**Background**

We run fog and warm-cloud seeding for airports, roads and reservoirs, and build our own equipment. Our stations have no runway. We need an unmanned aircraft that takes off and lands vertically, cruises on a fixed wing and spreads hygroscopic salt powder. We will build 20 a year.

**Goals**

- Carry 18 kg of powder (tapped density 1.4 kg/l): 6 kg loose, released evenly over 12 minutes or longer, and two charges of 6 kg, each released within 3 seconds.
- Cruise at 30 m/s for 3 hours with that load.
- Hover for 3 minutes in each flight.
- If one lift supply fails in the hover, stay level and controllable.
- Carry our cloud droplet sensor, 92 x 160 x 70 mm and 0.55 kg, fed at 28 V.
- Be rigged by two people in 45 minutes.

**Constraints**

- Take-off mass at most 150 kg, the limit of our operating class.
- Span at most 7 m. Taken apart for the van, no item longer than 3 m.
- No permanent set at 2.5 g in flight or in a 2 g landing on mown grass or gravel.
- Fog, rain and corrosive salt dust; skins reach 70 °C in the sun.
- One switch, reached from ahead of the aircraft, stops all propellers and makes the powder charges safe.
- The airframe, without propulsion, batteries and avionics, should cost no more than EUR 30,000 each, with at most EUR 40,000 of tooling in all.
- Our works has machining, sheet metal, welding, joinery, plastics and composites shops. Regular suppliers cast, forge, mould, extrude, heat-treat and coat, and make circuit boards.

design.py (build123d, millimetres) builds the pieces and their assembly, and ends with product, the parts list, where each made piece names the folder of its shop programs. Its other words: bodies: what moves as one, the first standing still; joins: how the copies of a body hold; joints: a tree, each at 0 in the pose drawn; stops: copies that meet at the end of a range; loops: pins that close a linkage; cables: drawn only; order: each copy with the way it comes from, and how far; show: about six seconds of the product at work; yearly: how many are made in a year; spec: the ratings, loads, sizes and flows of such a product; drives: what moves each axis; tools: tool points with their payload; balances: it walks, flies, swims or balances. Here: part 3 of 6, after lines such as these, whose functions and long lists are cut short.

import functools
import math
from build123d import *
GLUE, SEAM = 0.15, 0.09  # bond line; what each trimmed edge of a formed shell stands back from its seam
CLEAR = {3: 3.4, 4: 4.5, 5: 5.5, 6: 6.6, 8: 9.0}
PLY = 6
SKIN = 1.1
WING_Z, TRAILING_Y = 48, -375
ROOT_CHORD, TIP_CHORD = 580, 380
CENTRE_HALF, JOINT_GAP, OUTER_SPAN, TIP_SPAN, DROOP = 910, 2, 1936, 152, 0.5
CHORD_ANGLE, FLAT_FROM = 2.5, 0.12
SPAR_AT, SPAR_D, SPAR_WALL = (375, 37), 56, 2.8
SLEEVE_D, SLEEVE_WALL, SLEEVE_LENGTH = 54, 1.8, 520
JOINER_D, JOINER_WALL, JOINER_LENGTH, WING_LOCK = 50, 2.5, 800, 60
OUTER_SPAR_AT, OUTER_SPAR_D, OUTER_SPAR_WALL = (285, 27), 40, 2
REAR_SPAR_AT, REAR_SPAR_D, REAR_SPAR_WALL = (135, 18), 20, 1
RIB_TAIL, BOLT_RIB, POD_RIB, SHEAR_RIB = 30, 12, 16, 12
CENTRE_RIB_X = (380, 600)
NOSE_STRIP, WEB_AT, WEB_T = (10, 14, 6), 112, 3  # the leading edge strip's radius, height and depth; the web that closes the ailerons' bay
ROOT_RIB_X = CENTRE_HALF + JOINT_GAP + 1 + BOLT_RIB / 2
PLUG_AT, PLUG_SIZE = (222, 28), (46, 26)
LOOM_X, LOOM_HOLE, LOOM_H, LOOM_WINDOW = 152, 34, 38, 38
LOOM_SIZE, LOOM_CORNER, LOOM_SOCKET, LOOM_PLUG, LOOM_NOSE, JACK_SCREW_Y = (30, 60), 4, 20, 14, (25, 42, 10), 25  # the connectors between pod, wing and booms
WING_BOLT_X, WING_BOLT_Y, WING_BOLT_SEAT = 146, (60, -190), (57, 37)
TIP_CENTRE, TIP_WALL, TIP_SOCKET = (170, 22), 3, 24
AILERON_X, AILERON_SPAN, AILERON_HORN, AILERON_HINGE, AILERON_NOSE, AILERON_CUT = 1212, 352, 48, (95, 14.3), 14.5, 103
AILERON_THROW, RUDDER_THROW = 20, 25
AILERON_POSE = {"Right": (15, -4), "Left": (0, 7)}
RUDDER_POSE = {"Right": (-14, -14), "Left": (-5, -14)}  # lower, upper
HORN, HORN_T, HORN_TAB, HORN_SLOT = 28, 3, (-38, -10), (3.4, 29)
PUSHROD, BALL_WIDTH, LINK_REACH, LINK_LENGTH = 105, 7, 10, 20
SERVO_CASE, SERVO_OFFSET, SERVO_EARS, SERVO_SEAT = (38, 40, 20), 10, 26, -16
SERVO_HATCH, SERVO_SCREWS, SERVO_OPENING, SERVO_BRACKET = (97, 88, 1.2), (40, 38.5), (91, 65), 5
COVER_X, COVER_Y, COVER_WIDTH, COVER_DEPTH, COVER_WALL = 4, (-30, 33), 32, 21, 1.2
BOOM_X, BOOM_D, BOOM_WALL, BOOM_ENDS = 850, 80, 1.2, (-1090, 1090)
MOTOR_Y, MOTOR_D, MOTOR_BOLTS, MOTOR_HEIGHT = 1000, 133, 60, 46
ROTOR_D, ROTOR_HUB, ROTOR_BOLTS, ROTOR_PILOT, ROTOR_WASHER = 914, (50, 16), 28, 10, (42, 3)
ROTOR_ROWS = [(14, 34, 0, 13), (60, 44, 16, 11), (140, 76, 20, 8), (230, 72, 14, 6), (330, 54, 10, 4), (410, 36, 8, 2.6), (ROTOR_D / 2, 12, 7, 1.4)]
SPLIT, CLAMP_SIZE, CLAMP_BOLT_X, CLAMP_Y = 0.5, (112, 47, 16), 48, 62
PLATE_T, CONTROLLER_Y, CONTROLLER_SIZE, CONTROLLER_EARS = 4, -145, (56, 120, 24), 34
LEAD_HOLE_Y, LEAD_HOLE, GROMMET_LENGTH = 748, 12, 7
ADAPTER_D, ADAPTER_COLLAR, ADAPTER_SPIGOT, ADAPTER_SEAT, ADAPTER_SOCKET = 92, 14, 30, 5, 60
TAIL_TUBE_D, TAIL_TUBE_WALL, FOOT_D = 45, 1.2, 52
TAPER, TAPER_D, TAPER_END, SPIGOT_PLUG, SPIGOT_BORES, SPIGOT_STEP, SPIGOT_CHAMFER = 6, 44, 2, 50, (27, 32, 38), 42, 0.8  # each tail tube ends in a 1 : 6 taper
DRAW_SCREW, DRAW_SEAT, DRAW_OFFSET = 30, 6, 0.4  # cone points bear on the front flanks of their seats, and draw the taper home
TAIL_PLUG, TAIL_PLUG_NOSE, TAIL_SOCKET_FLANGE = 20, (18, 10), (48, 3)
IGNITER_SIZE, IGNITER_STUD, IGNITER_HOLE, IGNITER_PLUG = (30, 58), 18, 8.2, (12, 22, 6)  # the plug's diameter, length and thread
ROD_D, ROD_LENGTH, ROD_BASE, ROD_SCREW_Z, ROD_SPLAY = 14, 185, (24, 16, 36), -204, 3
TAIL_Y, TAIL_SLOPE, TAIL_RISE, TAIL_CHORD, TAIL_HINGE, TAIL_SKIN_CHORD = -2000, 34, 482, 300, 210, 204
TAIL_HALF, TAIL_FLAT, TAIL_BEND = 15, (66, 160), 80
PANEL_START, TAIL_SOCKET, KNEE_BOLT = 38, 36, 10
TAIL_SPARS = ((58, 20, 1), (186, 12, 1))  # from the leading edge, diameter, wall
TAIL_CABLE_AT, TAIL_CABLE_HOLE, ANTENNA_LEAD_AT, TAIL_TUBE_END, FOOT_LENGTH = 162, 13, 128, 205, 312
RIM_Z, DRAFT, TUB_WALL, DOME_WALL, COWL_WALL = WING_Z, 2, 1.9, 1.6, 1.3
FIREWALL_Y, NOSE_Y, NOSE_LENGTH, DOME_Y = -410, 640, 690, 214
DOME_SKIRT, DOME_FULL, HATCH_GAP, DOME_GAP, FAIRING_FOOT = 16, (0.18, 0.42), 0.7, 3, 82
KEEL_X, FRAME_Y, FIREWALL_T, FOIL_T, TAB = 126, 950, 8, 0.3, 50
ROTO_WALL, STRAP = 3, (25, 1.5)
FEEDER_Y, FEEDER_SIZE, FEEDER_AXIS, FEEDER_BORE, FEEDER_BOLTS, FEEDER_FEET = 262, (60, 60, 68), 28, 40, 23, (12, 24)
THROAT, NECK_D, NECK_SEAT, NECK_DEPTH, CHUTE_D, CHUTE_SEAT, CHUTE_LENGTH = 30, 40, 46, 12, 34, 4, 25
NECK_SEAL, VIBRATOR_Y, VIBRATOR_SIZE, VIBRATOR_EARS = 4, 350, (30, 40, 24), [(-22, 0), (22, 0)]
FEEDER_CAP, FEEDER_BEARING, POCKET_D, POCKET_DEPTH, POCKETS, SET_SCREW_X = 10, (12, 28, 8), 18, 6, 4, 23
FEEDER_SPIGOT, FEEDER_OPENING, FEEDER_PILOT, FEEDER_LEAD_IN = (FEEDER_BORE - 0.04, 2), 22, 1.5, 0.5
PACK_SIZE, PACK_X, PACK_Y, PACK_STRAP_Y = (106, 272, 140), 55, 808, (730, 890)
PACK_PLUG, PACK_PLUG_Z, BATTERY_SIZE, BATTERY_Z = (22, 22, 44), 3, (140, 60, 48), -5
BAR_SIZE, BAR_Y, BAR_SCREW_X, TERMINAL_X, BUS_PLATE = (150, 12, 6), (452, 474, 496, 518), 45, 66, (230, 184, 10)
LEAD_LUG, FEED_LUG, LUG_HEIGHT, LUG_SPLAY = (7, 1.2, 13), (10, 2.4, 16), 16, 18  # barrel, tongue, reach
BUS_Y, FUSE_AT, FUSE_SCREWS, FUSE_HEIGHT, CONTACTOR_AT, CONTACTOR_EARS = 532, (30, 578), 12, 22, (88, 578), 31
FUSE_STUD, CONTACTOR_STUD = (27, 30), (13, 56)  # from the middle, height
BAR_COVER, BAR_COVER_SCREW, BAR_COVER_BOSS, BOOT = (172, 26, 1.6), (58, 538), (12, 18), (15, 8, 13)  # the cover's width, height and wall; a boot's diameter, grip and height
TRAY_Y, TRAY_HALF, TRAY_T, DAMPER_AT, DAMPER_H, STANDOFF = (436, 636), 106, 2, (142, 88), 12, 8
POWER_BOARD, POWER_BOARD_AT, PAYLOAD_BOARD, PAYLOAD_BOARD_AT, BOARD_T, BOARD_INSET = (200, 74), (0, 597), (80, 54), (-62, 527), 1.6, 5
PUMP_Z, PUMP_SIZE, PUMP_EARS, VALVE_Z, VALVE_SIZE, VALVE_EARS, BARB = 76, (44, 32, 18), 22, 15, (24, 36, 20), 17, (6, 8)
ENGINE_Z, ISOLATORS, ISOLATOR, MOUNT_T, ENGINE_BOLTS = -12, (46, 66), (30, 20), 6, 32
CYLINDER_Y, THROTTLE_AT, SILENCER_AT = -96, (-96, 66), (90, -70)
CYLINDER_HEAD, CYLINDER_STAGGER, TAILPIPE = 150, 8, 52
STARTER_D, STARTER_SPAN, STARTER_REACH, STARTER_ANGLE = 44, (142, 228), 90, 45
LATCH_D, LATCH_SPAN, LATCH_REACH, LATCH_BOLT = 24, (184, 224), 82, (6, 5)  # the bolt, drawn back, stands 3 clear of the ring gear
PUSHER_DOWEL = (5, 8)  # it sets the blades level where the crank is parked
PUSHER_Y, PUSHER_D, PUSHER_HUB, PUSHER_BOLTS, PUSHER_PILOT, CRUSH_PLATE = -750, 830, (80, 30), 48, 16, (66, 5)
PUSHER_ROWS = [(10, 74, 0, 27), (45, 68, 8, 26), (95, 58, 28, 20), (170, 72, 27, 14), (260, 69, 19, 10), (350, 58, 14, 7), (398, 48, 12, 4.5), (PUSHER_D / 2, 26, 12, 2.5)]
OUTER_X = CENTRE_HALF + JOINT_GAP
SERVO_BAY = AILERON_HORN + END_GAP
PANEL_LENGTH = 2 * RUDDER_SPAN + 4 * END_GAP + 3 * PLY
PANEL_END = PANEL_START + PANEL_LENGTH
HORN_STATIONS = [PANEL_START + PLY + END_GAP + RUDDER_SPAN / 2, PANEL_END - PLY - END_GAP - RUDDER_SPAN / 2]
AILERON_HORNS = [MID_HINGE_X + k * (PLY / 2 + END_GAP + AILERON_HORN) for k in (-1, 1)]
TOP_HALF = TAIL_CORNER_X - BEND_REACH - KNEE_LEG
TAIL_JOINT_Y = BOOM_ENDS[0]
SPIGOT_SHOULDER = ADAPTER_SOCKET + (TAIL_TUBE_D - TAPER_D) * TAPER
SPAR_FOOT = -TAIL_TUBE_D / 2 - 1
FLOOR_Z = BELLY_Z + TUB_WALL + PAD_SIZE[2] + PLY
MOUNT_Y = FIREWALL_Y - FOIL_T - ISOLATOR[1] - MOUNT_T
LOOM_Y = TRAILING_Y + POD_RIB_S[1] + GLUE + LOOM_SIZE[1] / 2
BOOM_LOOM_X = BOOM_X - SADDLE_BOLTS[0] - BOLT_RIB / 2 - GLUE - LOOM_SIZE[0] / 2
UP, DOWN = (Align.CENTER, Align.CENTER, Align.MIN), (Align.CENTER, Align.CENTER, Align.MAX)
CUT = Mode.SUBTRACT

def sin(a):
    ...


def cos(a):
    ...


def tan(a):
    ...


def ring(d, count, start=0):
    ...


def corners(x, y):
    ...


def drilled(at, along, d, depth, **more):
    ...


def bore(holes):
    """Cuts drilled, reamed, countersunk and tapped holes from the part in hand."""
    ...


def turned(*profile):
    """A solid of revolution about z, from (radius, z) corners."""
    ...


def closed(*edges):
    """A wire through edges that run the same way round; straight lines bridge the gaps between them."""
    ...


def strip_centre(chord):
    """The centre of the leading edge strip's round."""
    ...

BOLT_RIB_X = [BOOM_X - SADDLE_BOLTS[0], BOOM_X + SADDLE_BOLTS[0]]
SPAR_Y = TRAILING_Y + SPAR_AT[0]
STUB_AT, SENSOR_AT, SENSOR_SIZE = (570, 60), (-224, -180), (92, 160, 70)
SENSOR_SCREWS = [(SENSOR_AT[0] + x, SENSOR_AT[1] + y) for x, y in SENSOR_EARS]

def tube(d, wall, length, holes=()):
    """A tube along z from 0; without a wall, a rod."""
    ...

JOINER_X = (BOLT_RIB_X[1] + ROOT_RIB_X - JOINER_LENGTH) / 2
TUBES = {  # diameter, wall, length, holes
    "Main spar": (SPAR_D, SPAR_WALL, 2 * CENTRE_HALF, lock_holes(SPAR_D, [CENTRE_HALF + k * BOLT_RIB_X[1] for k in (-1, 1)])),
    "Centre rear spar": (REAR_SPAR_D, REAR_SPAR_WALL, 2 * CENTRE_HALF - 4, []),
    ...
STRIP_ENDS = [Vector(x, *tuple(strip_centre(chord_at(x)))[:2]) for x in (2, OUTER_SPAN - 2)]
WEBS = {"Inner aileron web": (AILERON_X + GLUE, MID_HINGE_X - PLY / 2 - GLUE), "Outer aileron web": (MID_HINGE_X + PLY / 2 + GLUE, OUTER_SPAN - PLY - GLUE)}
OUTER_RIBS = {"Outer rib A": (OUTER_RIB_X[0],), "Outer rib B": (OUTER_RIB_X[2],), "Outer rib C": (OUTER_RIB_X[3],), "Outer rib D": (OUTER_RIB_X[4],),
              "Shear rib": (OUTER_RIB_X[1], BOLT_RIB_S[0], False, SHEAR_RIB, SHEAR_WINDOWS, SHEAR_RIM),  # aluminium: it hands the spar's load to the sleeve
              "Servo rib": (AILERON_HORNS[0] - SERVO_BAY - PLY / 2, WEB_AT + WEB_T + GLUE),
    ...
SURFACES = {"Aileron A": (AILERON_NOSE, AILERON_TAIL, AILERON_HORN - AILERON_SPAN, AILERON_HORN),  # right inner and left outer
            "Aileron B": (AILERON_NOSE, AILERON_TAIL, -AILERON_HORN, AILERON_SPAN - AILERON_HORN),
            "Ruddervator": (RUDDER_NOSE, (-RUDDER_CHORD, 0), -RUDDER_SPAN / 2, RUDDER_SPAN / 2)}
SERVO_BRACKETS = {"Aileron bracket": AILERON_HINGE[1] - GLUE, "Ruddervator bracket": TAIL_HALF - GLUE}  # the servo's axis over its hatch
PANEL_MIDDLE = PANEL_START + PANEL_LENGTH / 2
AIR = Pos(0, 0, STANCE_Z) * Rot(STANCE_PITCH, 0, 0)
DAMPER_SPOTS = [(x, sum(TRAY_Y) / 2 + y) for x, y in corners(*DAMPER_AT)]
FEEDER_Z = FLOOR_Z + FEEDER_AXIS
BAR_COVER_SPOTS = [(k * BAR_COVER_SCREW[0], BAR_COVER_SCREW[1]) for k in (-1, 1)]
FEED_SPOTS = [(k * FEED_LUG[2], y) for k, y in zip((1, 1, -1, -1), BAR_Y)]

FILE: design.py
def make_bar_cover():
    """A cell for each bar. The leads pass through its roof, so it stays on them when it is lifted."""
    (width, height, wall), pitch = BAR_COVER, BAR_Y[1] - BAR_Y[0]
    with BuildPart() as cover:
        with BuildSketch():
            with Locations((0, sum(BAR_Y) / len(BAR_Y))):
                RectangleRounded(width, len(BAR_Y) * pitch + wall, 3)
            with Locations(*BAR_COVER_SPOTS):
                RectangleRounded(*BAR_COVER_BOSS, 3)
                Circle(CLEAR[4] / 2, mode=CUT)
            with Locations(*FEED_SPOTS):
                Circle(FEED_LUG[0] / 2 + 2, mode=CUT)
            with Locations(*[(k * (TERMINAL_X + LEAD_LUG[2] * cos(LUG_SPLAY)), y) for k in (-1, 1) for y in BAR_Y]):
                SlotOverall(pitch - 5, LEAD_LUG[0] + 2, rotation=90, mode=CUT)
        extrude(amount=height)
        with BuildSketch():
            with Locations(*[(0, y) for y in BAR_Y]):
                RectangleRounded(width - 2 * wall, pitch - wall, 3 - wall)
        extrude(amount=height - wall, mode=CUT)
    return cover.part


def board_holes(size):
    return corners(size[0] / 2 - BOARD_INSET, size[1] / 2 - BOARD_INSET) + [(0, BOARD_INSET)] * (size == POWER_BOARD)


STANDOFF_SPOTS = [(at[0] + x, at[1] + y) for size, at in ((POWER_BOARD, POWER_BOARD_AT), (PAYLOAD_BOARD, PAYLOAD_BOARD_AT)) for x, y in board_holes(size)]
STANDOFF_HOLES = [drilled((x, y, TRAY_T / 2), (0, 0, -1), 4.2, TRAY_T + 3) for x, y in STANDOFF_SPOTS]


def make_tray():
    with BuildPart() as tray:
        with BuildSketch() as outline:
            with Locations((0, sum(TRAY_Y) / 2)):
                Rectangle(2 * TRAY_HALF, TRAY_Y[1] - TRAY_Y[0])
                with GridLocations(0, 2 * DAMPER_AT[1], 1, 2):
                    Rectangle(2 * DAMPER_AT[0] + 18, TRAY_Y[1] - TRAY_Y[0] - 2 * DAMPER_AT[1])
            fillet(outline.vertices(), 5)
            with Locations(*DAMPER_SPOTS):
                Circle(CLEAR[4] / 2, mode=CUT)
            with Locations(POWER_BOARD_AT):
                with GridLocations(84, 0, 2, 1):
                    RectangleRounded(56, 40, 10, mode=CUT)
        extrude(amount=TRAY_T / 2, both=True)
        bore(STANDOFF_HOLES)
    return tray.part


def board(size):
    with BuildPart() as bare:
        with BuildSketch():
            Rectangle(*size)
            with Locations(*board_holes(size)):
                Circle(1.6, mode=CUT)
        extrude(amount=BOARD_T)
    return bare.part


def make_power_board():
    return board(POWER_BOARD)


def make_payload_board():
    return board(PAYLOAD_BOARD)


def make_engine_mount():
    with BuildPart() as mount:
        with BuildSketch():
            RectangleRounded(2 * ENGINE_BOLTS + 24, 2 * ENGINE_BOLTS + 24, 10)
            for x, y in corners(*ISOLATORS)[:2]:
                SlotCenterPoint((0, 0), (x, y), ISOLATOR[0])
            Circle(22, mode=CUT)
            for d, spots in ((CLEAR[8], corners(*ISOLATORS)), (CLEAR[6], corners(ENGINE_BOLTS, ENGINE_BOLTS))):
                with Locations(*spots):
                    Circle(d / 2, mode=CUT)
        extrude(amount=MOUNT_T / 2, both=True)
    return mount.part


# ---------------------------------------------------------------- Bought parts

HEADS = {"ISO4762": {3: (5.5, 3, 2.5), 4: (7, 4, 3), 5: (8.5, 5, 4), 6: (10, 6, 5), 8: (13, 8, 6)},
         "ISO7380": {3: (5.7, 1.65, 2), 4: (7.6, 2.2, 2.5), 5: (9.5, 2.75, 3), 6: (10.5, 3.3, 4), 8: (14, 4.4, 5)}}
NUTS = {4: (7, 3.2, 5), 5: (8, 4.7, 6.2), 8: (13, 6.8, 9.2)}


def make_screw(standard, d, length):
    across, high, key = HEADS[standard][d]
    crown_ = [(across / 2, 0.9 * high), (0.45 * across, high)] if standard == "ISO4762" else [(across / 2, 0.15 * high), (0.45 * across, 0.4 * high), (0.2 * across + 0.4, high)]
    with BuildPart() as screw:
        add(turned((0, -length), (d / 2 - 0.4, -length), (d / 2, 0.4 - length), (d / 2, 0), (across / 2, 0), *crown_, (0, high)))
        with BuildSketch(Plane.XY.offset(high)):
            RegularPolygon(key / 2, 6, major_radius=False)
        extrude(amount=-0.55 * high, mode=CUT)
    return screw.part


def make_tapping_screw():
    with BuildPart() as screw:
        add(turned((0, -9.5), (0.3, -9.5), (1.45, -7.2), (1.45, 0), (2.75, 0), (2.75, 1.4), (1.8, 2.4), (0, 2.4)))
        with Locations((0, 0, 2.4)):
            Box(2.8, 0.6, 2.4, mode=CUT)
            Box(0.6, 2.8, 2.4, mode=CUT)
    return screw.part


def make_nut(d):
    flats, body, high = NUTS[d]
    with BuildPart() as nut:
        with BuildSketch():
            RegularPolygon(flats / 2, 6, major_radius=False)
        extrude(amount=body)
        Cylinder(flats / 2 - 0.3, high, align=UP)
        Hole(d / 2)
    return nut.part


def make_jam_nut():
    with BuildPart() as nut:
        with BuildSketch():
            RegularPolygon(NUTS[4][0] / 2, 6, major_radius=False)
            Circle(2, mode=CUT)
        extrude(amount=2)
    return nut.part


def make_tube_plug(d, wall):
    r = d / 2 - wall - GLUE
    return turned((0, -8), (r - 0.5, -8), (r, -7), (r, 0), (d / 2, 0), (d / 2 - 1, 1.5), (0, 2.5))


def make_grommet(d):
    return make_ring(d + 0.6, d - 3, GROMMET_LENGTH)


def make_pin(d, length):
    return turned((0, 0), (d / 2 - 0.5, 0), (d / 2, 0.5), (d / 2, length - 0.5), (d / 2 - 0.5, length), (0, length))


def make_stud(d, length):
    return turned((0, -length), (d / 2 - 0.4, -length), (d / 2, 0.4 - length), (d / 2, 0), (0, 0))


def make_draw_screw():
    with BuildPart() as screw:
        add(turned((0, -DRAW_SCREW), (0.75, -DRAW_SCREW), (3, 2.25 - DRAW_SCREW), (3, 0), (0, 0)))
        with BuildSketch():
            RegularPolygon(1.5, 6, major_radius=False)
        extrude(amount=-3.5, mode=CUT)
    return screw.part


def make_o_ring(inner, cord):
    with BuildPart() as seal:
        Torus((inner + cord) / 2, cord / 2)
    return seal.part


def make_ring(outer, inner, width):
    return tube(outer, (outer - inner) / 2, width)


MOTOR_TEETH, MOTOR_MAGNETS, MOTOR_BEARING, MOTOR_BEARING_Z = 24, 28, (15, 32, 9), (1, 24)
STATOR_THREADS = [drilled((x, y, 0), (0, 0, 1), 5, 8) for x, y in ring(MOTOR_BOLTS, 4, 45)]
BELL_THREADS = [drilled((x, y, MOTOR_HEIGHT), (0, 0, -1), 4, 9) for x, y in ring(ROTOR_BOLTS, 4, 45)]


def stator_teeth():
    with BuildSketch() as teeth:
        with PolarLocations(49, MOTOR_TEETH):
            Rectangle(20, 4.4)
        with PolarLocations(58.8, MOTOR_TEETH):
            Rectangle(2, 13)
    return teeth.sketch


def make_lift_stator():
    with BuildPart() as stator:
        Cylinder(60, 5, align=UP)
        with PolarLocations(48, 6):
            Hole(8)
        Cylinder(36, 9, align=UP)
        Cylinder(20, 33, align=UP)
        with BuildSketch(Plane.XY.offset(13)):
            Circle(40)
            Circle(35, mode=CUT)
            for a in (0, 60, 120):
                Rectangle(74, 6, rotation=a)
            add(stator_teeth())
        extrude(amount=16)
        with Locations((0, -62, 0)):
            Box(26, 10, 7, align=UP)
        Hole(MOTOR_BEARING[1] / 2 - 2)
        bore([drilled((0, 0, 0), (0, 0, 1), MOTOR_BEARING[1], 10), drilled((0, 0, MOTOR_BEARING_Z[1]), (0, 0, 1), MOTOR_BEARING[1], 10)])
        bore(STATOR_THREADS)
    return stator.part


def make_lift_winding():
    with BuildPart() as winding:
        with BuildSketch(Plane.XY.offset(9.5)):
            with PolarLocations(49.5, MOTOR_TEETH):
                Rectangle(15, 10)
        extrude(amount=23)
        with Locations((0, 0, 9.5)):
            add(make_ring(92, 87, 2.5))
        extrude(stator_teeth().moved(Pos(0, 0, 13)), amount=16, mode=CUT)
    return winding.part


def make_lift_bell():
    top, r = MOTOR_HEIGHT - 6, MOTOR_D / 2
    with BuildPart() as bell:
        add(turned((0, 0.5), (7.48, 0.5), (7.48, 33.2), (10, 33.2), (10, 35), (r - 3, 35), (r - 3, 8), (r, 8), (r, top - 3), (r - 3, top), (26, top),
                   (22, MOTOR_HEIGHT), (ROTOR_PILOT / 2 - 0.05, MOTOR_HEIGHT), (ROTOR_PILOT / 2 - 0.05, MOTOR_HEIGHT + 10), (0, MOTOR_HEIGHT + 10)))
        with BuildSketch(Plane.XY.offset(12)):
            with PolarLocations(r - 4.3, MOTOR_MAGNETS):
                Rectangle(3.4, 11)
        extrude(amount=18)
        bore([drilled((x, y, top), (0, 0, -1), 26, 5) for x, y in ring(88, 8)])
        bore(BELL_THREADS)
    return bell.part


def make_lift_bearing():
    d, outer, width = MOTOR_BEARING
    return turned((d / 2, 0), (10, 0), (10, 0.6), (13.5, 0.6), (13.5, 0), (outer / 2, 0), (outer / 2, width), (13.5, width), (13.5, width - 0.6), (10, width - 0.6), (10, width), (d / 2, width))

def propeller(rows, hub, pilot, spots, screw, hand):
    """Two blades along x that push toward +z when they turn about it, right-handed for hand 1."""
    wires = []
    for r, chord, twist, thick in rows:
        sides = [[(0.5, 0), (0.5, 0.55 * k), (0.1, 0.78 * k), (-0.5, 0.06 * k)][::k] for k in (1, -1)]
        wires.append(closed(*[Edge.make_bezier(*[Vector(r, hand * u * chord, v * thick).rotate(Axis.X, hand * twist) for u, v in side]) for side in sides]))
    blade = Solid.make_loft(wires)
    with BuildPart() as piece:
        Cylinder(hub[0] / 2, hub[1])
        with PolarLocations(0, 2):
            add(blade)
        Hole(pilot / 2)
        with Locations(*spots):
            Hole(CLEAR[screw] / 2)
    return piece.part


def make_lift_rotor(hand):
    return propeller(ROTOR_ROWS, ROTOR_HUB, ROTOR_PILOT, ring(ROTOR_BOLTS, 4, 45), 4, hand)


def make_pusher():
    with BuildPart() as pusher:
        add(propeller(PUSHER_ROWS, PUSHER_HUB, PUSHER_PILOT, ring(PUSHER_BOLTS, 6, 30), 6, -1))
        bore([drilled((PUSHER_BOLTS / 2, 0, PUSHER_HUB[1] / 2), (0, 0, -1), PUSHER_DOWEL[0] + 0.1, PUSHER_DOWEL[1] + 2)])
    return pusher.part


def make_controller():
    width, length, height = CONTROLLER_SIZE
    with BuildPart() as case:
        Box(width, length, height, align=UP)
        with Locations((0, 0, height)):
            with GridLocations(6.5, 0, 8, 1):
                Box(4, length, 8, align=DOWN, mode=CUT)
        with BuildSketch():
            SlotCenterToCenter(2 * CONTROLLER_EARS, 12)
            with GridLocations(2 * CONTROLLER_EARS, 0, 2, 1):
                Circle(CLEAR[4] / 2, mode=CUT)
        extrude(amount=3)
    return case.part


def make_servo():
    """The output's axis is x; the case lies behind it."""
    with BuildPart() as case:
        with Locations((-6, -SERVO_OFFSET, 0)):
            Box(*SERVO_CASE, align=(Align.MAX, Align.CENTER, Align.CENTER))
        fillet(case.edges().filter_by(Axis.X), 2)
        with Locations((SERVO_SEAT, -SERVO_OFFSET, 0)):
            Box(3, 2 * SERVO_EARS + 10, 14, align=(Align.MIN, Align.CENTER, Align.CENTER))
        bore([drilled((SERVO_SEAT, k * SERVO_EARS - SERVO_OFFSET, 0), (1, 0, 0), 3.2, 3) for k in (-1, 1)] + [drilled((-6, 0, 0), (-1, 0, 0), 6.1, 10)])
    return case.part


def make_servo_arm():
    with BuildPart() as arm:
        with BuildSketch(Plane.YZ):
            Circle(6)
            SlotCenterPoint((0, -HORN / 2), (0, 0), 9)
            with Locations((0, -HORN)):
                Circle(1.5, mode=CUT)
        extrude(amount=HORN_T / 2, both=True)
        with Locations(Plane.YZ):
            Cylinder(3, 15.9, align=DOWN)
    return arm.part


def make_ball_link():
    """The ball's centre is the origin, its pin lies along x, and the shank along +y."""
    with BuildPart() as link:
        with Locations(Plane.YZ):
            Cylinder(5.5, 4.6)
        with Locations(Plane.XZ.offset(-4.5)):
            Cylinder(3.2, LINK_LENGTH - 4.5, align=DOWN)
        Sphere(4.04, mode=CUT)
        bore([drilled((0, LINK_LENGTH, 0), (0, -1, 0), 4, 12)])
    return link.part


def make_link_ball():
    with BuildPart() as ball:
        with BuildSketch(Plane.XZ):
            Circle(4)
            with Locations((1.55, 0)):
                Rectangle(4, BALL_WIDTH, align=(Align.MIN, Align.CENTER), mode=Mode.INTERSECT)
            with Locations((1.55, 0)):
                Rectangle(1, BALL_WIDTH, align=(Align.MIN, Align.CENTER))
        revolve(axis=Axis.Z)
    return ball.part


HUB_FACE = MOUNT_Y - PUSHER_Y - PUSHER_HUB[1] / 2
SILENCER_Y, THROTTLE_EARS = CYLINDER_Y - 14, 34
ENGINE_THREADS = ([drilled((x, 0, z), (0, -1, 0), 6, 16) for x, z in corners(ENGINE_BOLTS, ENGINE_BOLTS)]
                  + [drilled((0, THROTTLE_AT[0] + k * THROTTLE_EARS, 46), (0, 0, -1), 5, 12) for k in (-1, 1)])
CRANK_THREADS = [drilled((x, y, HUB_FACE), (0, 0, -1), 6, 18) for x, y in ring(PUSHER_BOLTS, 6, 30)]


def make_engine():
    """Crankcase, finned cylinders and the generator's stator. The crank lies along -y from the mounting face."""
    with BuildPart() as engine:
        with BuildSketch(Plane.XZ):
            RectangleRounded(92, 92, 14)
        extrude(amount=158)
        with Locations(Plane.XZ):
            add(turned((0, 158), (40, 158), (30, 190), (30, 236), (68, 236), (68, 262), (0, 262)))
        for k in (-1, 1):
            with Locations(Plane((0, CYLINDER_Y + CYLINDER_STAGGER * k, 0), z_dir=(k, 0, 0), x_dir=(0, 1, 0))):
                Cylinder(31, CYLINDER_HEAD, align=UP)
                Cylinder(9, CYLINDER_HEAD + 18, align=UP)
                with Locations(*[(0, 0, x) for x in range(66, CYLINDER_HEAD, 9)]):
                    Box(96, 76, 3, align=UP)
            with Locations((k * SILENCER_AT[0], SILENCER_Y + 14, 0)):
                Box(30, 56, 42, align=DOWN)
        bore([drilled((0, -200, 0), (0, -1, 0), 25.1, 70), drilled((0, THROTTLE_AT[0], 46), (0, 0, -1), 34, 10)])
        bore(ENGINE_THREADS)
    return engine.part


def make_crank():
    """The crank's nose with the generator's rotor and the propeller's flange, along z from the mounting face. The rotor's rim is the starter's ring gear."""
    with BuildPart() as crank:
        add(turned((0, 200.2), (12.5, 200.2), (12.5, 265), (72, 265), (72, 232), (80, 232), (80, 268), (76, 272), (34, 272), (34, HUB_FACE),
                   (PUSHER_PILOT / 2 - 0.05, HUB_FACE), (PUSHER_PILOT / 2 - 0.05, HUB_FACE + 32), (0, HUB_FACE + 32)))
        with Locations((PUSHER_BOLTS / 2, 0, HUB_FACE)):
            add(make_pin(*PUSHER_DOWEL))
        bore(CRANK_THREADS)
    return crank.part


def make_starter():
    """Motor, gears, freewheel and relay in one case, on a foot on the crankcase's nose; its pinion reaches over the ring gear. Along z from the mounting face."""
    r, (front, rear) = STARTER_D / 2, STARTER_SPAN
    with BuildPart() as starter:
        with Locations((0, STARTER_REACH, 0)):
            add(turned((0, front), (r - 3, front), (r, front + 3), (r, rear), (9, rear), (9, rear + 18), (0, rear + 18)))
        with BuildSketch(Plane.XY.offset(rear - 4)):
            Rectangle(24, STARTER_REACH, align=(Align.CENTER, Align.MIN))
            Circle(30, mode=CUT)
        extrude(amount=-28)
    return starter.part


def make_crank_latch():
    """A solenoid on a foot on the crankcase's nose; its bolt, drawn back by a spring, goes in between two teeth of the ring gear. Along z from the mounting face."""
    r, (front, rear), (bolt, reach) = LATCH_D / 2, LATCH_SPAN, LATCH_BOLT
    with BuildPart() as latch:
        with Locations((0, LATCH_REACH, 0)):
            add(turned((0, front), (r, front), (r, rear), (bolt / 2, rear), (bolt / 2, rear + reach), (0, rear + reach)))
        with BuildSketch(Plane.XY.offset(rear)):
            Rectangle(16, LATCH_REACH, align=(Align.CENTER, Align.MIN))
            Circle(30, mode=CUT)
        extrude(amount=-28)
    return latch.part


def make_plug_cap():
    """On a spark plug, along z from the cylinder's head; its lead leaves along y."""
    with BuildPart() as cap:
        add(turned((9, 2), (11, 2), (11, 26), (8, 29), (0, 29), (0, 18), (9, 18)))
        with Locations(Plane((0, 9.5, 12), z_dir=(0, 1, 0))):
            Cylinder(5, 12, align=UP)
    return cap.part


def make_silencer():
    with BuildPart() as can:
        with Locations(Plane.XZ):
            Cylinder(27, 150)
        fillet(can.edges().filter_by(GeomType.CIRCLE), 8)
        with Locations((0, 14, 0)):
            Box(26, 50, -42 - SILENCER_AT[1], align=UP)
        with Locations((0, -52, 0)):
            Cylinder(10, TAILPIPE, align=DOWN)
        bore([drilled((0, -52, -TAILPIPE), (0, 0, 1), 17, 40)])
    return can.part


def make_throttle_body():
    """Stands on the crankcase, with its air filter on top and its servo at the side; the butterfly's axis is x."""
    base = 46 - THROTTLE_AT[1]
    with BuildPart() as body:
        with Locations((0, 0, base)):
            Cylinder(23, 42, align=UP)
            with Locations((0, 0, 42)):
                Cylinder(27, 26, align=UP)
        with BuildSketch(Plane.XY.offset(base)):
            SlotCenterToCenter(2 * THROTTLE_EARS, 16, rotation=90)
            with GridLocations(0, 2 * THROTTLE_EARS, 1, 2):
                Circle(CLEAR[5] / 2, mode=CUT)
        extrude(amount=4)
        with Locations((21, 0, 0)):
            Box(40, 34, 24, align=(Align.MIN, Align.CENTER, Align.CENTER))
        bore([drilled((0, 0, base), (0, 0, 1), 34, 60), drilled((-21, 0, 0), (1, 0, 0), 6.1, 56)])
    return body.part


def make_butterfly():
    with BuildPart() as butterfly:
        Cylinder(16.7, 1.5)
        with Locations(Plane.YZ.offset(-20.9)):
            Cylinder(3, 55.8, align=UP)
    return butterfly.part


def make_isolator():
    """A stud toward -z, a tapped hole in the top."""
    r, high = ISOLATOR[0] / 2, ISOLATOR[1]
    return turned((0, -20), (4, -20), (4, 0), (r, 0), (r, 2), (r - 2, high / 2), (r, high - 2), (r, high), (4, high), (4, high - 12), (0, high - 12))


def make_damper():
    return turned((0, -12), (2, -12), (2, 0), (7.5, 0), (7.5, DAMPER_H), (2, DAMPER_H), (2, DAMPER_H - 6), (0, DAMPER_H - 6))


def make_case(size, radius=3):
    with BuildPart() as case:
        with BuildSketch():
            RectangleRounded(*size[:2], radius)
        extrude(amount=size[2])
        chamfer(case.edges().group_by(Axis.Z)[-1], 1)
    return case.part


def make_flanged_case(size, radius, ears, hole):
    """A case on a flange 2 thick."""
    with BuildPart() as unit:
        add(make_case(size, radius))
        with BuildSketch():
            RectangleRounded(*[2 * reach + 2.5 * hole for reach in map(max, zip(*ears))], 3)
            with Locations(*ears):
                Circle(hole / 2, mode=CUT)
        extrude(amount=2)
    return unit.part


def make_lift_pack():
    with BuildPart() as pack:
        add(make_case(PACK_SIZE, 6))
        with Locations((0, -PACK_SIZE[1] / 2, PACK_PLUG_Z - FLOOR_Z)):
            Box(*PACK_PLUG, align=(Align.CENTER, Align.MAX, Align.CENTER))
    return pack.part


def make_lug(barrel, thick, reach):
    """A ring tongue with its barrel bent up, along x."""
    with BuildPart() as lug:
        with BuildSketch():
            Circle(BAR_SIZE[1] / 2)
            SlotCenterPoint((reach / 2, 0), (0, 0), barrel)
            Circle(3.2, mode=CUT)
        extrude(amount=thick)
        with Locations((reach, 0, 0)):
            Cylinder(barrel / 2, LUG_HEIGHT, align=UP)
    return lug.part


def make_neck_seal():
    r = NECK_SEAT / 2
    return turned((r - NECK_SEAL, 0), (r, 0), (r, NECK_DEPTH), (r - 2, NECK_DEPTH), (r - NECK_SEAL, NECK_DEPTH - 4))


def make_well_nut():
    return turned((2, -11), (3.8, -11), (4.3, -9), (4.3, 0), (5.5, 0), (5.5, 1), (2, 1))


def make_fuel_pump():
    """The inlet is at its side; the steel outlet passes the firewall."""
    with BuildPart() as pump:
        add(make_flanged_case(PUMP_SIZE, 8, [(0, k * PUMP_EARS) for k in (-1, 1)], CLEAR[3]))
        with Locations(Plane((PUMP_SIZE[0] / 2, 0, BARB[0]), z_dir=(1, 0, 0))):
            Cylinder(BARB[0] / 2, BARB[1], align=UP)
        Cylinder(BARB[0] / 2, FIREWALL_T + 2 * BARB[1], align=DOWN)
    return pump.part


def make_fuel_valve():
    with BuildPart() as valve:
        add(make_flanged_case(VALVE_SIZE, 4, [(k * VALVE_EARS, 0) for k in (-1, 1)], CLEAR[3]))
        with Locations(Plane((0, 0, BARB[0]), z_dir=(0, 1, 0))):
            Cylinder(BARB[0] / 2, VALVE_SIZE[1] + 2 * BARB[1])
    return valve.part


def make_boot():
    """Over a stud and the end of its lead."""
    r, grip, high = BOOT[0] / 2, *BOOT[1:]
    return turned((3.8, 0), (r, 0), (r, grip + 1), (r - 1.5, high), (4.5, high), (4.5, grip), (3.8, grip))


JACK_THREADS = [drilled((0, k * JACK_SCREW_Y, 0), (0, 0, -1), 4, 10) for k in (-1, 1)]


def make_loom_socket():
    """The live half. Its face is at z = 0, its leads leave below."""
    with BuildPart() as socket:
        with BuildSketch():
            RectangleRounded(*LOOM_SIZE, LOOM_CORNER)
        extrude(amount=-LOOM_SOCKET)
        with BuildSketch():
            RectangleRounded(LOOM_NOSE[0] + 0.4, LOOM_NOSE[1] + 0.4, LOOM_CORNER)
        extrude(amount=-LOOM_NOSE[2] - 0.5, mode=CUT)
        bore(JACK_THREADS)
    return socket.part


def make_loom_plug():
    with BuildPart() as plug:
        with BuildSketch():
            RectangleRounded(*LOOM_SIZE, LOOM_CORNER)
            with GridLocations(0, 2 * JACK_SCREW_Y, 1, 2):
                Circle(CLEAR[4] / 2, mode=CUT)
        extrude(amount=LOOM_PLUG)
        with BuildSketch():
            RectangleRounded(*LOOM_NOSE[:2], LOOM_CORNER)
        extrude(amount=-LOOM_NOSE[2])
        chamfer(plug.edges().group_by(Axis.Z)[0], 1.5)
    return plug.part


def make_tail_plug():
    r, (nose, reach) = SPIGOT_BORES[0] / 2 - GLUE, TAIL_PLUG_NOSE
    return turned((0, -reach), (nose / 2 - 1.5, -reach), (nose / 2, 1.5 - reach), (nose / 2, 0), (r, 0), (r, TAIL_PLUG), (0, TAIL_PLUG))


def make_tail_socket():
    (flange, thick), (nose, reach) = TAIL_SOCKET_FLANGE, TAIL_PLUG_NOSE
    return turned((0, -TAIL_PLUG), (13, -TAIL_PLUG), (13, -thick), (flange / 2, -thick), (flange / 2, 0), (nose / 2 + 0.2, 0), (nose / 2 + 0.2, -reach), (0, -reach))


def make_fuse():
    with BuildPart() as fuse:
        add(make_case((28, 76, FUSE_HEIGHT)))
        with GridLocations(0, 2 * FUSE_STUD[0], 1, 2):
            Cylinder(4, FUSE_STUD[1], align=UP)
        with GridLocations(0, 2 * FUSE_SCREWS, 1, 2):
            Hole(CLEAR[4] / 2)
    return fuse.part


def make_contactor():
    with BuildPart() as contactor:
        add(turned((0, 0), (24, 0), (24, 42), (21, 46), (0, 46)))
        with GridLocations(0, 2 * CONTACTOR_STUD[0], 1, 2):
            Cylinder(4, CONTACTOR_STUD[1], align=UP)
        with BuildSketch():
            SlotCenterToCenter(2 * CONTACTOR_EARS, 14, rotation=90)
            with GridLocations(0, 2 * CONTACTOR_EARS, 1, 2):
                Circle(CLEAR[4] / 2, mode=CUT)
        extrude(amount=3)
    return contactor.part


def make_strap(half, top, corner, back=FLOOR_Z - PLY):
    """Webbing round what it holds; it is bonded behind its panel, so that it stays when it is opened."""
    with BuildPart() as strap:
        with BuildSketch(Plane.XZ):
            for out, mode in ((STRAP[1], Mode.ADD), (0, CUT)):
                with BuildSketch(mode=Mode.PRIVATE) as loop:
                    with Locations((0, back - out)):
                        Rectangle(2 * (half + out), top - back + 2 * out, align=(Align.CENTER, Align.MIN))
                    fillet(loop.vertices().group_by(Axis.Y)[-1], corner + out)
                add(loop.sketch, mode=mode)
        extrude(amount=STRAP[0] / 2, both=True)
    return strap.part


def make_cap(d, grip, high):
    """Rubber, drawn as it is before it is stretched over its neck."""
    r = d / 2 - 1.6
    return turned((r + 2.5, -grip), (r + 9, -grip), (r + 10, high - 4), (r + 6, high), (0, high), (0, 0), (r, 0), (r, 2 - grip))


def make_feeder_motor():
    with BuildPart() as motor:
        with BuildSketch():
            RectangleRounded(54, 52, 3)
            with Locations(*corners(FEEDER_BOLTS, FEEDER_BOLTS - 1)):
                Circle(CLEAR[4] / 2, mode=CUT)
        extrude(amount=4)
        add(turned((0, 0), (18.5, 0), (18.5, 30), (17, 30), (17, 66), (14, 66), (14, 74), (0, 74)))
        with BuildSketch():
            Circle(FEEDER_OPENING / 2 - 0.05)
            Circle(FEEDER_BEARING[0] / 2 + 2, mode=CUT)
        extrude(amount=-FEEDER_PILOT)
        bore([drilled((0, 0, 0), (0, 0, 1), 6.1, 10)])
    return motor.part


def make_feeder_shaft():
    with BuildPart() as shaft:
        with Locations((0, 0, 9.9)):
            Cylinder(3, 32, align=DOWN)
        with Locations((2.5, 0, -8)):
            Box(2, 8, 20, align=(Align.MIN, Align.CENTER, Align.MAX), mode=CUT)
    return shaft.part


def make_air_probe():
    with BuildPart() as probe:
        Cylinder(6, 10, align=DOWN)
        with Locations(Pos(0, 0, -6) * Rot(0, -13, 0)):
            Cylinder(2, 140, align=DOWN)
        with BuildSketch(Plane.XZ):
            with Locations((32, -142)):
                Polygon((-18, -16), (2, -5), (30, -4), (3, 7), (-8, 5), align=None)
        extrude(amount=5, both=True)
    return probe.part


def make_rod_antenna():
    return turned((0, 12), (4, 12), (4, 0), (ROD_D / 2, 0), (ROD_D / 2 - 1, 3 - ROD_LENGTH), (3, -ROD_LENGTH), (0, -ROD_LENGTH))


def make_stub_antenna():
    return turned((0, 0), (13, 0), (13, -3), (6, -8), (5, -106), (3, -110), (0, -110))


def make_gnss_antenna():
    return turned((0, 0), (38, 0), (37, 5), (31, 10), (18, 13), (0, 14))


def make_pitot():
    return turned((0, 0), (6, 0), (6, 140), (3.5, 150), (3.5, 262), (1, 268), (1, 250), (0, 250))


def make_arming_switch():
    return turned((0, -30), (8, -30), (8, 0), (12, 0), (12, 3), (8, 3), (8, 12), (0, 12))


def make_tank_fitting():
    return turned((2.5, -8), (4.6, -8), (5.4, -6), (5.4, 0), (8, 0), (8, 3), (3.5, 3), (3.5, 13), (2.5, 13))


def make_igniter():
    """The gas cartridge lies inside the canister's nose; its stud, which holds the contacts, points to -z."""
    r, length = IGNITER_SIZE[0] / 2, IGNITER_SIZE[1]
    return turned((0, -IGNITER_STUD), (4, -IGNITER_STUD), (4, 0), (9, 0), (r, 6), (r, length), (0, length))


def make_igniter_plug():
    d, length, thread = IGNITER_PLUG
    return turned((0, -length), (3, -length), (d / 2, 6 - length), (d / 2, 0), (4, 0), (4, -thread - 2), (0, -thread - 2))


# ---------------------------------------------------------------- Layout

HERE = Location()
ACROSS = Location(Plane.YZ)  # a plate's thickness, or a tube's length, along x
UPRIGHT = Location(Plane.XZ)  # the same, running aft
FORWARD = Location(Plane((0, 0, 0), x_dir=(1, 0, 0), z_dir=(0, 1, 0)))
OVER = Rot(0, 180, 0)
WING = Pos(0, TRAILING_Y, WING_Z + SKIN)
OUTER = Pos(OUTER_X, 0, 0) * WING * Rot(0, DROOP, 0)
CHORD = Rot(CHORD_ANGLE, 0, 0)
PANEL = Pos(BOOM_X, TAIL_Y, 0) * Rot(0, TAIL_SLOPE, 0)
BOOM = Pos(BOOM_X, 0, 0)
ENGINE = Pos(0, MOUNT_Y, ENGINE_Z)
FEEDER = Pos(0, FEEDER_Y, FEEDER_Z) * ACROSS
TAIL_JOINT = Pos(BOOM_X, TAIL_JOINT_Y, 0) * Rot(0, TAIL_SLOPE, 0) * UPRIGHT
DECK_LOOM, BOOM_LOOM = Pos(LOOM_X, LOOM_Y, RIM_Z), Pos(BOOM_LOOM_X, LOOM_Y, WING_Z) * OVER
X, Y, Z, MINUS_X, MINUS_Y, MINUS_Z = (1, 0, 0), (0, 1, 0), (0, 0, 1), (-1, 0, 0), (0, -1, 0), (0, 0, -1)

places, bodies, joins, joints, stops, loops, drives, cables, screw_kinds = {}, {"airframe": []}, [], [], [], [], [], [], {}


class Side:
    """Lays out the right side; the left gets its mirror image."""

    def __init__(self, name, sign):
        self.name, self.sign = name, sign

    def flip(self, v):
        return Vector(self.sign * v.X, v.Y, v.Z)

    def frame(self, at, even="x"):
        """even: the piece's own axis about which it is its own mirror image."""
        p = Plane(at)
        x, z = (self.flip(v) * (self.sign if even == name else 1) for v, name in ((p.x_dir, "x"), (p.z_dir, "z")))
        return AIR * Location(Plane(self.flip(p.origin), x_dir=x, z_dir=z))

    def place(self, piece, at, even="x", body=None):
        places.setdefault(piece, []).append(self.frame(at, even))
        copy = f"{piece}-{len(places[piece])}"
        bodies.setdefault(body or "airframe", []).append(copy)
        return copy

    def spot(self, at, *point):
        return [round(v, 3) for v in (AIR * Pos(self.flip((at * Pos(*point)).position))).position]

    def way(self, at, direction):
        turn = lambda place, v: (place * Pos(v)).position - place.position
        return [round(v, 6) for v in turn(AIR, self.flip(turn(at, Vector(direction).normalized())))]

    def put(self, copies, at, direction, travel):
        return {"put": [copies] if isinstance(copies, str) else list(copies), "from": self.way(at, direction), "travel": travel}

    def screws(self, standard, d, length, at, seats, direction, body=None, aside=None):
        """Screws whose heads bear at the seats and face the direction; gives their step. aside: the move that brings them there."""
        name = f"{ {'ISO4762': 'Cap', 'ISO7380': 'Button', 'TAPPING': 'Tapping'}[standard]} screw {'M' * (standard != 'TAPPING')}{d}x{length}"
        screw_kinds[name] = f"{standard} {name.split()[-1]}"
        step = self.put([self.place(name, at * Location(Plane(seat, z_dir=direction)), body=body) for seat in seats], at, direction, length + 4)
        return self.round_corner(step, at, aside) if aside else step

    def round_corner(self, step, at, aside):
        """The same step with a second move, which brings the piece to where the first begins."""
        return {"put": step["put"], "path": [[v * step["travel"] for v in step["from"]], [v * Vector(aside).length for v in self.way(at, aside)]]}

    def nuts(self, d, at, seats, direction):
        return self.put([self.place(f"Lock nut M{d}", at * Location(Plane(seat, z_dir=direction))) for seat in seats], at, direction, 20)

    def hinge(self, name, on, at, axis, **more):
        joints.append({"name": name, "type": "hinge", "on": on, "moves": name, "at": self.spot(at, 0, 0, 0), "axis": [self.sign * v for v in self.way(at, axis)], **more})

    def slide(self, name, at, axis, stroke, start, end, **more):
        """start, end: the two copies that meet at each end of the stroke."""
        joints.append({"name": name, "type": "slide", "on": "airframe", "moves": name, "at": self.spot(at, 0, 0, 0), "axis": self.way(at, axis), "range": [0, stroke], **more})
        stops.extend({"joint": name, "at": value, "between": pair} for value, pair in ((0, start), (stroke, end)))

    def cable(self, d, finish, *points):
        """A cable through the points, its corners rounded to 3.2 diameters, or to a point's fourth number."""
        path, through = [Vector(*tuple(p)[:3]) for p in points], []
        stop = lambda p, way: through.append(["airframe", self.spot(HERE, *p), self.way(HERE, way)]) if not through or math.dist(through[-1][1], self.spot(HERE, *p)) > 0.3 else None
        stop(path[0], path[1] - path[0])
        for k in range(1, len(path) - 1):
            before, after = path[k] - path[k - 1], path[k + 1] - path[k]
            reach = (*points[k], 3.2 * d)[3] * tan(before.get_angle(after) / 2)
            reach = min(reach, before.length / (2 if k > 1 else 1), after.length / (2 if k < len(path) - 2 else 1))
            stop(path[k] - before.normalized() * reach, before)
            stop(path[k] + after.normalized() * reach, after)
        stop(path[-1], path[-1] - path[-2])
        cables.append({"d": d, "finish": finish, "through": through})


RIGHT, LEFT = Side("Right", 1), Side("Left", -1)
SIDES, MID = (RIGHT, LEFT), RIGHT


def join(how, first, *others):
    joins.extend([first, other, how] for other in others)


def first(*copies):
    return {"put": list(copies)}


def group(name, *steps):
    return {"group": name, "steps": list(steps)}


def drive(joint, fixed, moving, rated, peak, speed):
    drives.append({"joint": joint, "by": [fixed, moving], "rated": rated, "peak": peak, "speed": speed})


def control(side, name, kind, hinge, pose, throw, skin, *supports):
    """A surface with its servo and pushrod. Gives the step that fits the servo's frame, the surface's group, and the steps that fit the servo and link the two."""
    name, family = f"{side.name} {name}".lower(), kind.split()[0]
    arm_body, rod_body, turn = f"{name} servo", f"{name} pushrod", Rot(pose, 0, 0)
    axis, swung = hinge * Pos(0, PUSHROD, 0), hinge * turn
    pin = hinge * Pos(HORN_T / 2 + BALL_WIDTH / 2, HORN * sin(pose), -HORN * cos(pose))
    case, arm = side.place("Servo", axis, "z"), side.place("Servo arm", axis * turn, "y", arm_body)
    seat = axis * Pos(0, -SERVO_OFFSET, -SERVO_BRACKETS[f"{family} bracket"])
    frame, hatch = side.place("Servo frame", seat * Pos(0, 0, PLY / 2)), side.place("Servo hatch", seat * Pos(0, 0, -SERVO_HATCH[2] / 2), "z")
    bracket = side.place(f"{family} bracket", axis * Pos(SERVO_SEAT - SERVO_BRACKET / 2, -SERVO_OFFSET, 0) * ACROSS, "z")
    cover = side.place("Servo cover", seat * Pos(COVER_X, SERVO_OFFSET, -SERVO_HATCH[2]) * OVER)
    join("glue", frame, skin, *supports)
    join("glue", hatch, bracket, cover)
    ears = [(SERVO_SEAT + 3, k * SERVO_EARS - SERVO_OFFSET, 0) for k in (-1, 1)]
    servo = [group(f"{name} hatch", first(hatch), side.put(bracket, axis, Z, 10), side.put([case, arm], axis, Z, 45), side.screws("ISO7380", 3, 8, axis, ears, X)),
             side.put(f"@{name} hatch", axis, MINUS_Z, 35), side.screws("TAPPING", 2.9, 9.5, seat, [(x, y, -SERVO_HATCH[2]) for x, y in corners(*SERVO_SCREWS)], MINUS_Z)]

    start, end = SURFACES[kind][2:]
    other = {"Aileron A": "Aileron B", "Aileron B": "Aileron A"}.get(kind, kind)
    flap = side.place(kind if side.sign > 0 else other, swung, "x", name)
    bushes = [side.place("Hinge bush", swung * Pos(x, 0, 0) * Rot(0, 90 * k, 0), body=name) for x, k in ((start, -1), (end, 1))]
    horn = side.place("Horn", swung * ACROSS, "z", name)
    stations = (-(HORN_T + PLY) / 2, start + PLY / 2, end - PLY / 2)
    ribs = [side.place(f"{family} rib", swung * Pos(x, 0, 0) * ACROSS, "z", name) for x in stations]
    join("glue", flap, *ribs)
    for support, piece in zip(ribs, (horn, *bushes)):
        join("glue", support, piece)
    surface_ = group(name, first(flap), side.put(ribs[0], swung, MINUS_X, round(10 - start)), side.put(horn, swung, MINUS_Z, 22),
                     *[side.put(piece, swung, way, 14) for k, way in enumerate((MINUS_X, X)) for piece in (ribs[k + 1], bushes[k])])

    ends = [(pin, name, HERE), (pin * Pos(0, PUSHROD, 0), arm_body, Rot(0, 0, 180))]
    rod = side.place("Pushrod", pin * Pos(0, LINK_REACH, 0) * UPRIGHT, body=rod_body)
    links = [[side.place("Ball link", at * about, body=rod_body), side.place("Link ball", at * ACROSS, body=body)] for at, body, about in ends]
    nuts = [side.place("Jam nut", at * about * Pos(0, LINK_LENGTH, 0) * FORWARD, body=rod_body) for at, _, about in ends]
    linking = [*servo, group(rod_body, first(rod), *[side.put(piece, pin, way, 16) for k, way in enumerate((MINUS_Y, Y)) for piece in (nuts[k], links[k])]),
               side.put(f"@{rod_body}", pin, X, 20),
               *[side.screws("ISO7380", 3, 10, at, [(BALL_WIDTH / 2, 0, 0)], X, body) for at, body, _ in ends], side.put(cover, axis, MINUS_Z, 30)]

    swing = [-throw - pose, throw - pose]
    side.hinge(arm_body, "airframe", axis, X, range=swing)
    side.hinge(rod_body, arm_body, ends[1][0], X)
    side.hinge(name, "airframe", hinge, X)
    loops.append({"between": [rod_body, name], "at": side.spot(pin, 0, 0, 0), "axis": side.way(pin, X)})
    drive(arm_body, case, arm, 5, 8, 150)
    return side.put(frame, axis, MINUS_Z, 12), surface_, linking


def centre_wing():
    along = lambda piece, x, at: MID.place(piece, WING * Pos(x, *at) * ACROSS)
    spar, rear = along("Main spar", -CENTRE_HALF, SPAR_AT), along("Centre rear spar", 2 - CENTRE_HALF, REAR_SPAR_AT)
    lower, upper = (MID.place(f"Centre {which} skin", WING * CHORD) for which in ("lower", "upper"))
    stations = [("Pod rib", WING_BOLT_X), *[("Centre rib", x) for x in CENTRE_RIB_X], *[("Boom rib", x) for x in BOLT_RIB_X]]
    mount = MID.place("Sensor mount", Pos(0, 0, WING_Z + SKIN + GLUE + PLY / 2))
    strip = along("Centre nose strip", 2 - CENTRE_HALF, tuple(strip_centre(ROOT_CHORD))[:2])
    join("glue", strip, lower, upper)
    steps, ends = [first(spar)], [MID.put(strip, HERE, Y, 20)]
    for side in SIDES:
        connectors = {WING_BOLT_X: side.place("Loom plug", DECK_LOOM), BOLT_RIB_X[0]: side.place("Loom socket", BOOM_LOOM)}
        ends.append(side.put(connectors.values(), HERE, MINUS_Z, 30))
        for piece, x in stations:
            rib = side.place(piece, WING * Pos(x, 0, 0) * ACROSS, "z")
            join("glue", rib, spar, rear, lower, upper, *[mount] * (side is LEFT and x <= CENTRE_RIB_X[0]), *[strip] * (x in CENTRE_RIB_X))
            if x in connectors:
                join("glue", rib, connectors[x])
            steps.append(side.put(rib, HERE, X, CENTRE_HALF - x + 20))
        dowel = side.place("Wing dowel", WING * Pos(CENTRE_HALF - 2, *REAR_SPAR_AT) * ACROSS)
        plug = side.place("Wing plug", WING * Pos(CENTRE_HALF - 21, *PLUG_AT) * ACROSS)
        join("glue", rear, dowel)
        join("glue", rib, plug)
        ends += [side.put(dowel, HERE, X, 50), side.put(plug, HERE, X, 30)]
    fairings = [MID.place(f"{which} fairing", HERE) for which in ("Front", "Rear")]
    stub = MID.place("Stub antenna", Pos(*STUB_AT, WING_Z))
    sensor = MID.place("Cloud sensor", Pos(*SENSOR_AT, WING_Z) * OVER)
    probe = MID.place("Air probe", Pos(SENSOR_AT[0] - 36, SENSOR_AT[1] + 70, WING_Z - SENSOR_SIZE[2]))
    seal = MID.place("Dome seal", Pos(0, DOME_Y - DOME_GAP / 2, 0) * UPRIGHT)
    join("glue", upper, lower, *fairings)
    join("glue", fairings[0], seal)
    join("glue", lower, stub, mount)
    return group("centre wing", *steps, MID.put(rear, HERE, X, 2 * CENTRE_HALF + 10), *ends, MID.put(mount, HERE, MINUS_Z, 12), MID.put(lower, CHORD, MINUS_Z, 40),
                 MID.put(upper, CHORD, Z, 80), MID.put(fairings, HERE, Z, 100), MID.put(seal, HERE, Y, 10), MID.put([sensor, probe], HERE, MINUS_Z, 20), MID.put(stub, HERE, MINUS_Z, 20),
                 MID.screws("TAPPING", 2.9, 9.5, HERE, [(x, y, WING_Z - 2) for x, y in SENSOR_SCREWS], MINUS_Z))


def outer_wing(side):
    along = lambda piece, x, at, frame=OUTER: side.place(piece, frame * Pos(x, *at) * ACROSS)
    slide = lambda copy, x: side.put(copy, OUTER, X, round(OUTER_SPAN - x + 70))
    spar, rear = along("Outer spar", 2, OUTER_SPAR_AT), along("Outer rear spar", BOLT_RIB + 2, REAR_SPAR_AT)
    sleeve, root = along("Joiner sleeve", OUTER_X, SPAR_AT, WING), side.place("Root rib", WING * Pos(ROOT_RIB_X, 0, 0) * ACROSS, "z")
    plug = side.place("Wing plug", WING * Pos(CENTRE_HALF + 19, *PLUG_AT) * ACROSS * OVER)
    rod = along("Aileron rod", AILERON_X - PLY, AILERON_HINGE)
    lower, upper = (side.place(f"{side.name} {which} skin", OUTER * CHORD) for which in ("lower", "upper"))
    tip = side.place(f"{side.name} wing tip", OUTER * Pos(OUTER_SPAN + GLUE, 0, 0))
    strip = side.place("Outer nose strip", OUTER * Location(Plane(STRIP_ENDS[0], x_dir=Vector(Z).cross(STRIP_ENDS[1] - STRIP_ENDS[0]), z_dir=STRIP_ENDS[1] - STRIP_ENDS[0])), "y")
    webs = [side.place(piece, OUTER * Pos(0, WEB_AT + WEB_T / 2, 0) * UPRIGHT, "z") for piece in WEBS]
    joiner = along("Wing joiner", JOINER_X, SPAR_AT, WING)
    join("glue", sleeve, joiner)
    join("glue", tip, spar)
    join("glue", root, spar, sleeve, plug, lower, upper)
    join("glue", upper, lower, strip, *webs)
    join("glue", lower, strip, *webs)
    ribs, frames, surfaces, linking = {}, [], [], []
    for piece, (x, *_) in sorted(OUTER_RIBS.items(), key=lambda item: item[1][0]):
        ribs[piece] = side.place(piece, OUTER * Pos(x, 0, 0) * ACROSS, "z")
        join("glue", ribs[piece], spar, rear, lower, upper, *[sleeve] * (x < SLEEVE_LENGTH))
    # The hinge rods of wing and tail are bonded in for life, behind the tips and knees; servos, links and hatches come off by their screws
    join("glue", rod, ribs["Inner hinge rib"], ribs["Middle hinge rib"], ribs["Tip rib"])
    join("glue", tip, ribs["Tip rib"])
    join("glue", ribs["Middle hinge rib"], *webs)
    for which, kind, x, pose in zip(("inner", "outer"), ("Aileron A", "Aileron B"), AILERON_HORNS, AILERON_POSE[side.name]):
        supports = [ribs["Middle hinge rib"], *[ribs["Servo rib"]] * (which == "inner")]
        frame, flap, steps = control(side, f"{which} aileron", kind, OUTER * Pos(x, *AILERON_HINGE), pose, AILERON_THROW, lower, *supports)
        frames.append(frame)
        surfaces += [flap, side.put("@" + flap["group"], OUTER, MINUS_Y, 130)]
        linking += steps
    return group(f"{side.name.lower()} wing", first(spar), side.put(root, OUTER, MINUS_X, 20), *[slide(rib, OUTER_RIBS[piece][0]) for piece, rib in ribs.items()],
                 side.put(rear, OUTER, X, OUTER_SPAN + 10), side.put(sleeve, HERE, MINUS_X, SLEEVE_LENGTH + 10), side.put(plug, HERE, MINUS_X, 30), *frames,
                 side.put(strip, OUTER, Y, 20), side.put(webs, OUTER, MINUS_Y, 100),
                 side.put(lower, OUTER * CHORD, MINUS_Z, 50), side.put(upper, OUTER * CHORD, Z, 80), *surfaces, side.put(rod, OUTER, X, 750), *linking,
                 side.put(tip, OUTER, X, TIP_SOCKET + 10), side.put(joiner, HERE, MINUS_X, JOINER_LENGTH // 2 + 20),
                 side.screws("ISO7380", 6, 16, HERE, [(ROOT_RIB_X, SPAR_Y, WING_Z + SKIN)], MINUS_Z))

def tail_half(side, knee):
    along = lambda piece, s, chord: side.place(piece, PANEL * Pos(-s, -chord, 0) * Rot(0, -90, 0))
    slide = lambda copy, s: side.put(copy, PANEL, MINUS_X, round(PANEL_END + TAIL_SOCKET - s + 30))
    tube_, foot = side.place("Tail tube", TAIL_JOINT * Pos(0, 0, SPIGOT_SHOULDER), "y"), side.place("Tail foot", PANEL, "z")
    spigot, plug = side.place("Tail spigot", TAIL_JOINT), side.place("Tail plug", TAIL_JOINT * Pos(0, 0, TAPER_END))
    grommet = side.place(f"Grommet {LEAD_HOLE}", PANEL * Pos(-TAIL_TUBE_D / 2 - 1.5, -TAIL_CABLE_AT, 0) * ACROSS)
    spars = [along(piece, SPAR_FOOT, chord) for piece, (chord, _, _) in zip(("Tail front spar", "Tail rear spar"), TAIL_SPARS)]
    caps = [side.place(piece, PANEL * Pos(-SPAR_FOOT, -chord, 0) * ACROSS) for piece, (chord, _, _) in zip(("Front spar plug", "Rear spar plug"), TAIL_SPARS)]
    rod = along("Ruddervator rod", PANEL_START + 0.5, TAIL_HINGE)
    outer, inner = (side.place(f"Tail {which} skin", PANEL * Pos(-PANEL_MIDDLE, 0, 0) * turn) for which, turn in (("outer", HERE), ("inner", OVER)))
    join("glue", tube_, foot, spigot, *spars)
    join("glue", spigot, plug)
    join("press", tube_, grommet)
    for spar, cap in zip(spars, caps):
        join("glue", spar, knee, cap)
    join("glue", outer, inner)
    shells = [side.place("Boom fairing", Pos(BOOM_X, TAIL_JOINT_Y - ADAPTER_COLLAR, 0) * Rot(0, 0, -90) * Rot(roll, 0, 0), "y") for roll in (0, 180)]
    join("glue", tube_, *shells)  # they come off the boom with the tail
    join("glue", *shells)
    ribs, frames, surfaces, linking = {}, [], [], []
    for s in (PANEL_START + PLY / 2, PANEL_MIDDLE, PANEL_END - PLY / 2):
        ribs[s] = side.place("Tail hinge rib", PANEL * Pos(-s, 0, 0) * ACROSS, "z")
        join("glue", ribs[s], *spars, rod, outer, inner)
    for which, horn, pose in zip(("lower", "upper"), HORN_STATIONS, RUDDER_POSE[side.name]):
        s = horn + SERVO_BAY + PLY / 2
        ribs[s] = side.place("Tail servo rib", PANEL * Pos(-s, 0, 0) * ACROSS, "z")
        join("glue", ribs[s], *spars, outer, inner)
        frame, flap, steps = control(side, f"{which} ruddervator", "Ruddervator", PANEL * Pos(-horn, -TAIL_HINGE, 0), pose, RUDDER_THROW, inner, ribs[s])
        frames.append(frame)
        surfaces += [flap, side.put("@" + flap["group"], PANEL, MINUS_Y, 120)]
        linking += steps
    return group(f"{side.name.lower()} tail", first(tube_), side.put(spigot, HERE, Y, SPIGOT_PLUG + 10), side.put(plug, HERE, Y, 30),
                 side.put(foot, HERE, MINUS_Y, TAIL_TUBE_END + 10), side.put(grommet, PANEL, MINUS_X, 30),
                 *[side.put(shell, HERE, way, 55) for shell, way in zip(shells, (Z, MINUS_Z))], side.put(spars, PANEL, MINUS_X, 80), side.put(caps, PANEL, X, 15),
                 *[slide(ribs[s], s) for s in sorted(ribs)], *frames, side.put(inner, PANEL, MINUS_Z, 45), side.put(outer, PANEL, Z, 30),
                 *surfaces, side.put(rod, PANEL, MINUS_X, PANEL_LENGTH + 10), *linking)


def tail():
    top = Pos(0, TAIL_Y, TAIL_RISE)
    tongues = [MID.place(piece, top * Pos(-TUBES[piece][2] / 2, -chord, 0) * ACROSS) for piece, (chord, _, _) in zip(("Front tongue", "Rear tongue"), TAIL_SPARS)]
    upper, lower = (MID.place("Tail top skin", top * turn) for turn in (HERE, OVER))
    knees = [MID.place("Tail knee", at) for at in (top * Pos(TOP_HALF, 0, 0), Pos(-BOOM_X, TAIL_Y, 0) * Rot(0, -TAIL_SLOPE, 0) * Pos(PANEL_END, 0, 0))]
    antenna = MID.place("Tail receiver", top * Pos(0, -sum(TAIL_FLAT) / 2, TAIL_HALF + SKIN + GLUE))
    join("glue", upper, lower, antenna)
    frame, halves, bolts = [first(*tongues)], [], []
    for side, knee in zip(SIDES, knees):
        rib = side.place("Tail top rib", top * Pos(TOP_HALF - PLY / 2, 0, 0) * ACROSS, "z")
        join("glue", rib, upper, lower, *tongues)
        join("glue", knee, rib, *tongues)
        frame += [side.put(piece, HERE, X, TAIL_SOCKET + 10) for piece in (rib, knee)]
        halves += [tail_half(side, knee), side.put(f"@{side.name.lower()} tail", PANEL, X, TAIL_SOCKET + 10)]
        for at in (top * Pos(TOP_HALF + KNEE_BOLT, -TAIL_SPARS[0][0], 0), PANEL * Pos(-PANEL_END - KNEE_BOLT, -TAIL_SPARS[0][0], 0)):
            bolts += [side.screws("ISO7380", 4, 40, at, [(0, 0, TAIL_HALF + SKIN)], Z), side.nuts(4, at, [(0, 0, -TAIL_HALF - SKIN)], MINUS_Z)]
    return group("tail", *frame, MID.put(lower, HERE, MINUS_Z, 60), MID.put(upper, HERE, Z, 30), MID.put(antenna, HERE, Z, 20), *halves, *bolts)


MOTOR_Z = CLAMP_SIZE[1] + PLATE_T
ROTOR_Z = MOTOR_Z + MOTOR_HEIGHT + ROTOR_HUB[1] / 2
rotor_hands = {}


def motor_frame(side, end, up):
    """z out of the boom along the motor's shaft, the controller toward -y."""
    return Pos(side.sign * BOOM_X, end * MOTOR_Y, 0) * Rot(0, 0, 90 - 90 * end) * Rot(0, 90 - 90 * up, 0)
